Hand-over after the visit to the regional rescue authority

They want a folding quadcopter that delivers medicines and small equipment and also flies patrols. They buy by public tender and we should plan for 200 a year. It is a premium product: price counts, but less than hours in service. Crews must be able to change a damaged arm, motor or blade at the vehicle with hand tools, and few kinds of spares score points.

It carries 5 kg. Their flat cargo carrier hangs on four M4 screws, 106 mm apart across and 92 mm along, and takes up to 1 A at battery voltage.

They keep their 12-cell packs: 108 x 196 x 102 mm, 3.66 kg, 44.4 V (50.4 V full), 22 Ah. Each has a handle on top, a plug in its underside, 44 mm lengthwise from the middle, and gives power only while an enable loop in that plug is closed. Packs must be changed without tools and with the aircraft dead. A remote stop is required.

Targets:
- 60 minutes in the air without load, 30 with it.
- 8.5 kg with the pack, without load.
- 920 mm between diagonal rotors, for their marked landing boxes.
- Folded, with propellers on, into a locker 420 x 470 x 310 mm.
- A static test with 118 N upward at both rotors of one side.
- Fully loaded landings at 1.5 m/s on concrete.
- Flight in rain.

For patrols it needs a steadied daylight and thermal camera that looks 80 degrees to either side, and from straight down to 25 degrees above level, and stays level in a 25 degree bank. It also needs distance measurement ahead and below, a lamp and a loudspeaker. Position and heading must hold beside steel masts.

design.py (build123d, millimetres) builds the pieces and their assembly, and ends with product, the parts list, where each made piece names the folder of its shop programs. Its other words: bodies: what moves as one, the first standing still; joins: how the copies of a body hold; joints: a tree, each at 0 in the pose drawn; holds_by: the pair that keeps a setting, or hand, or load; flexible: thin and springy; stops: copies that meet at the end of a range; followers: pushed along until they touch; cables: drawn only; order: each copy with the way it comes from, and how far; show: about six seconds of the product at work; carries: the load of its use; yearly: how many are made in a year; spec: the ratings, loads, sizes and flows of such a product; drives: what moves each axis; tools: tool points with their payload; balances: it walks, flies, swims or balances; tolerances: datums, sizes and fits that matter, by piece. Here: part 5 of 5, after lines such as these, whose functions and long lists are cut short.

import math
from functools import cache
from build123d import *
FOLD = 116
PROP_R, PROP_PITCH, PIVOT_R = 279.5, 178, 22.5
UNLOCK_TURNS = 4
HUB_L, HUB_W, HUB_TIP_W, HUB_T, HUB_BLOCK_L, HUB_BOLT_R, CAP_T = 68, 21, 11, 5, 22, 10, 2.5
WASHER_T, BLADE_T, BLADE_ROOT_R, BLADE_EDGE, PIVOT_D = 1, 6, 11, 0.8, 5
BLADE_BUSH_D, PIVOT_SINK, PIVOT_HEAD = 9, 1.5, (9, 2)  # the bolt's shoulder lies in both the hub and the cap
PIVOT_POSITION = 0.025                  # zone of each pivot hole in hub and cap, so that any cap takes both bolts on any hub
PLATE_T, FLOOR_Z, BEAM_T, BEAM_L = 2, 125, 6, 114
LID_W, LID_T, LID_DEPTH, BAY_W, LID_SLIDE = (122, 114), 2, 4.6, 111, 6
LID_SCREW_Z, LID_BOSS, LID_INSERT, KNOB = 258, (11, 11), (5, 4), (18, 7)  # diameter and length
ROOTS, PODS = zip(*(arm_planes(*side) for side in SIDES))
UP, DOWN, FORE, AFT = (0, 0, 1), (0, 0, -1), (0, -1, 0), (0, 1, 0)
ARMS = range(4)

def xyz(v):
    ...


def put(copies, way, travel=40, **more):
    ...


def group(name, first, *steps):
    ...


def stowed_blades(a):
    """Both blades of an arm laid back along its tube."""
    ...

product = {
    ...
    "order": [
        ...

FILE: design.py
        group("lid", "Battery lid-1", put("Lid pad-1", DOWN), put("Lid insert-1", AFT, 15)), {"put": ["@lid"], "path": [[0, LID_SLIDE, 0.5], [0, 0, 40]]},
        {"put": ["Thumb screw-1"], "path": [[0, LID_BOSS[1] + BEAM_T - 0.3, 0], [0, 0, 30]]},
    ],
    "show": [
        {"move": {**{f"rotor {a + 1}": 1080 for a in ARMS}, "gimbal yaw": 60, "gimbal pitch": -70, "gimbal roll": 15}, "seconds": 1.5, "steady": True},
        {"move": {"rotor 1": 2100, "rotor 2": 2100, "rotor 3": 2160, "rotor 4": 2160, "gimbal yaw": -45, "gimbal pitch": 10, "gimbal roll": -15}, "seconds": 1.5, "steady": True},
        {"move": {"gimbal yaw": 0, "gimbal pitch": 0, "gimbal roll": 0, **{f"lock {a + 1}": 360 * UNLOCK_TURNS for a in ARMS},
                  **{name: angle for a in ARMS for name, angle in stowed_blades(a).items()}}, "seconds": 1},
        # One side folds before the other, which keeps the weight over the skids with the battery out
        {"move": {"fold 4": FOLD}, "seconds": 0.7},
        {"move": {"fold 1": FOLD, "fold 3": FOLD}, "seconds": 0.7},
        {"move": {"fold 2": FOLD}, "seconds": 0.7},
        {"move": {"rotor 1": 2160, "rotor 2": 2160}, "seconds": 0.4},
    ],
    "tolerances": {name: {"features": [{"at": [s * PIVOT_R, 0, z], "d": PIVOT_D, "position": PIVOT_POSITION} for s in (1, -1)]}
                   for name, z in (("Hub", HUB_T - PIVOT_SINK / 2), ("Hub cap", CAP_T / 2))},
    "spec": {"grams": 8480, "size": [None, None, 280], "volts": 50.4, "watts": 980, "run_hours": 1,
             "loads": [{"on": f"Pod base-{a + 1}", "newtons": 118, "way": UP, "at": xyz(PODS[a].origin)} for a in (0, 3)]},
}
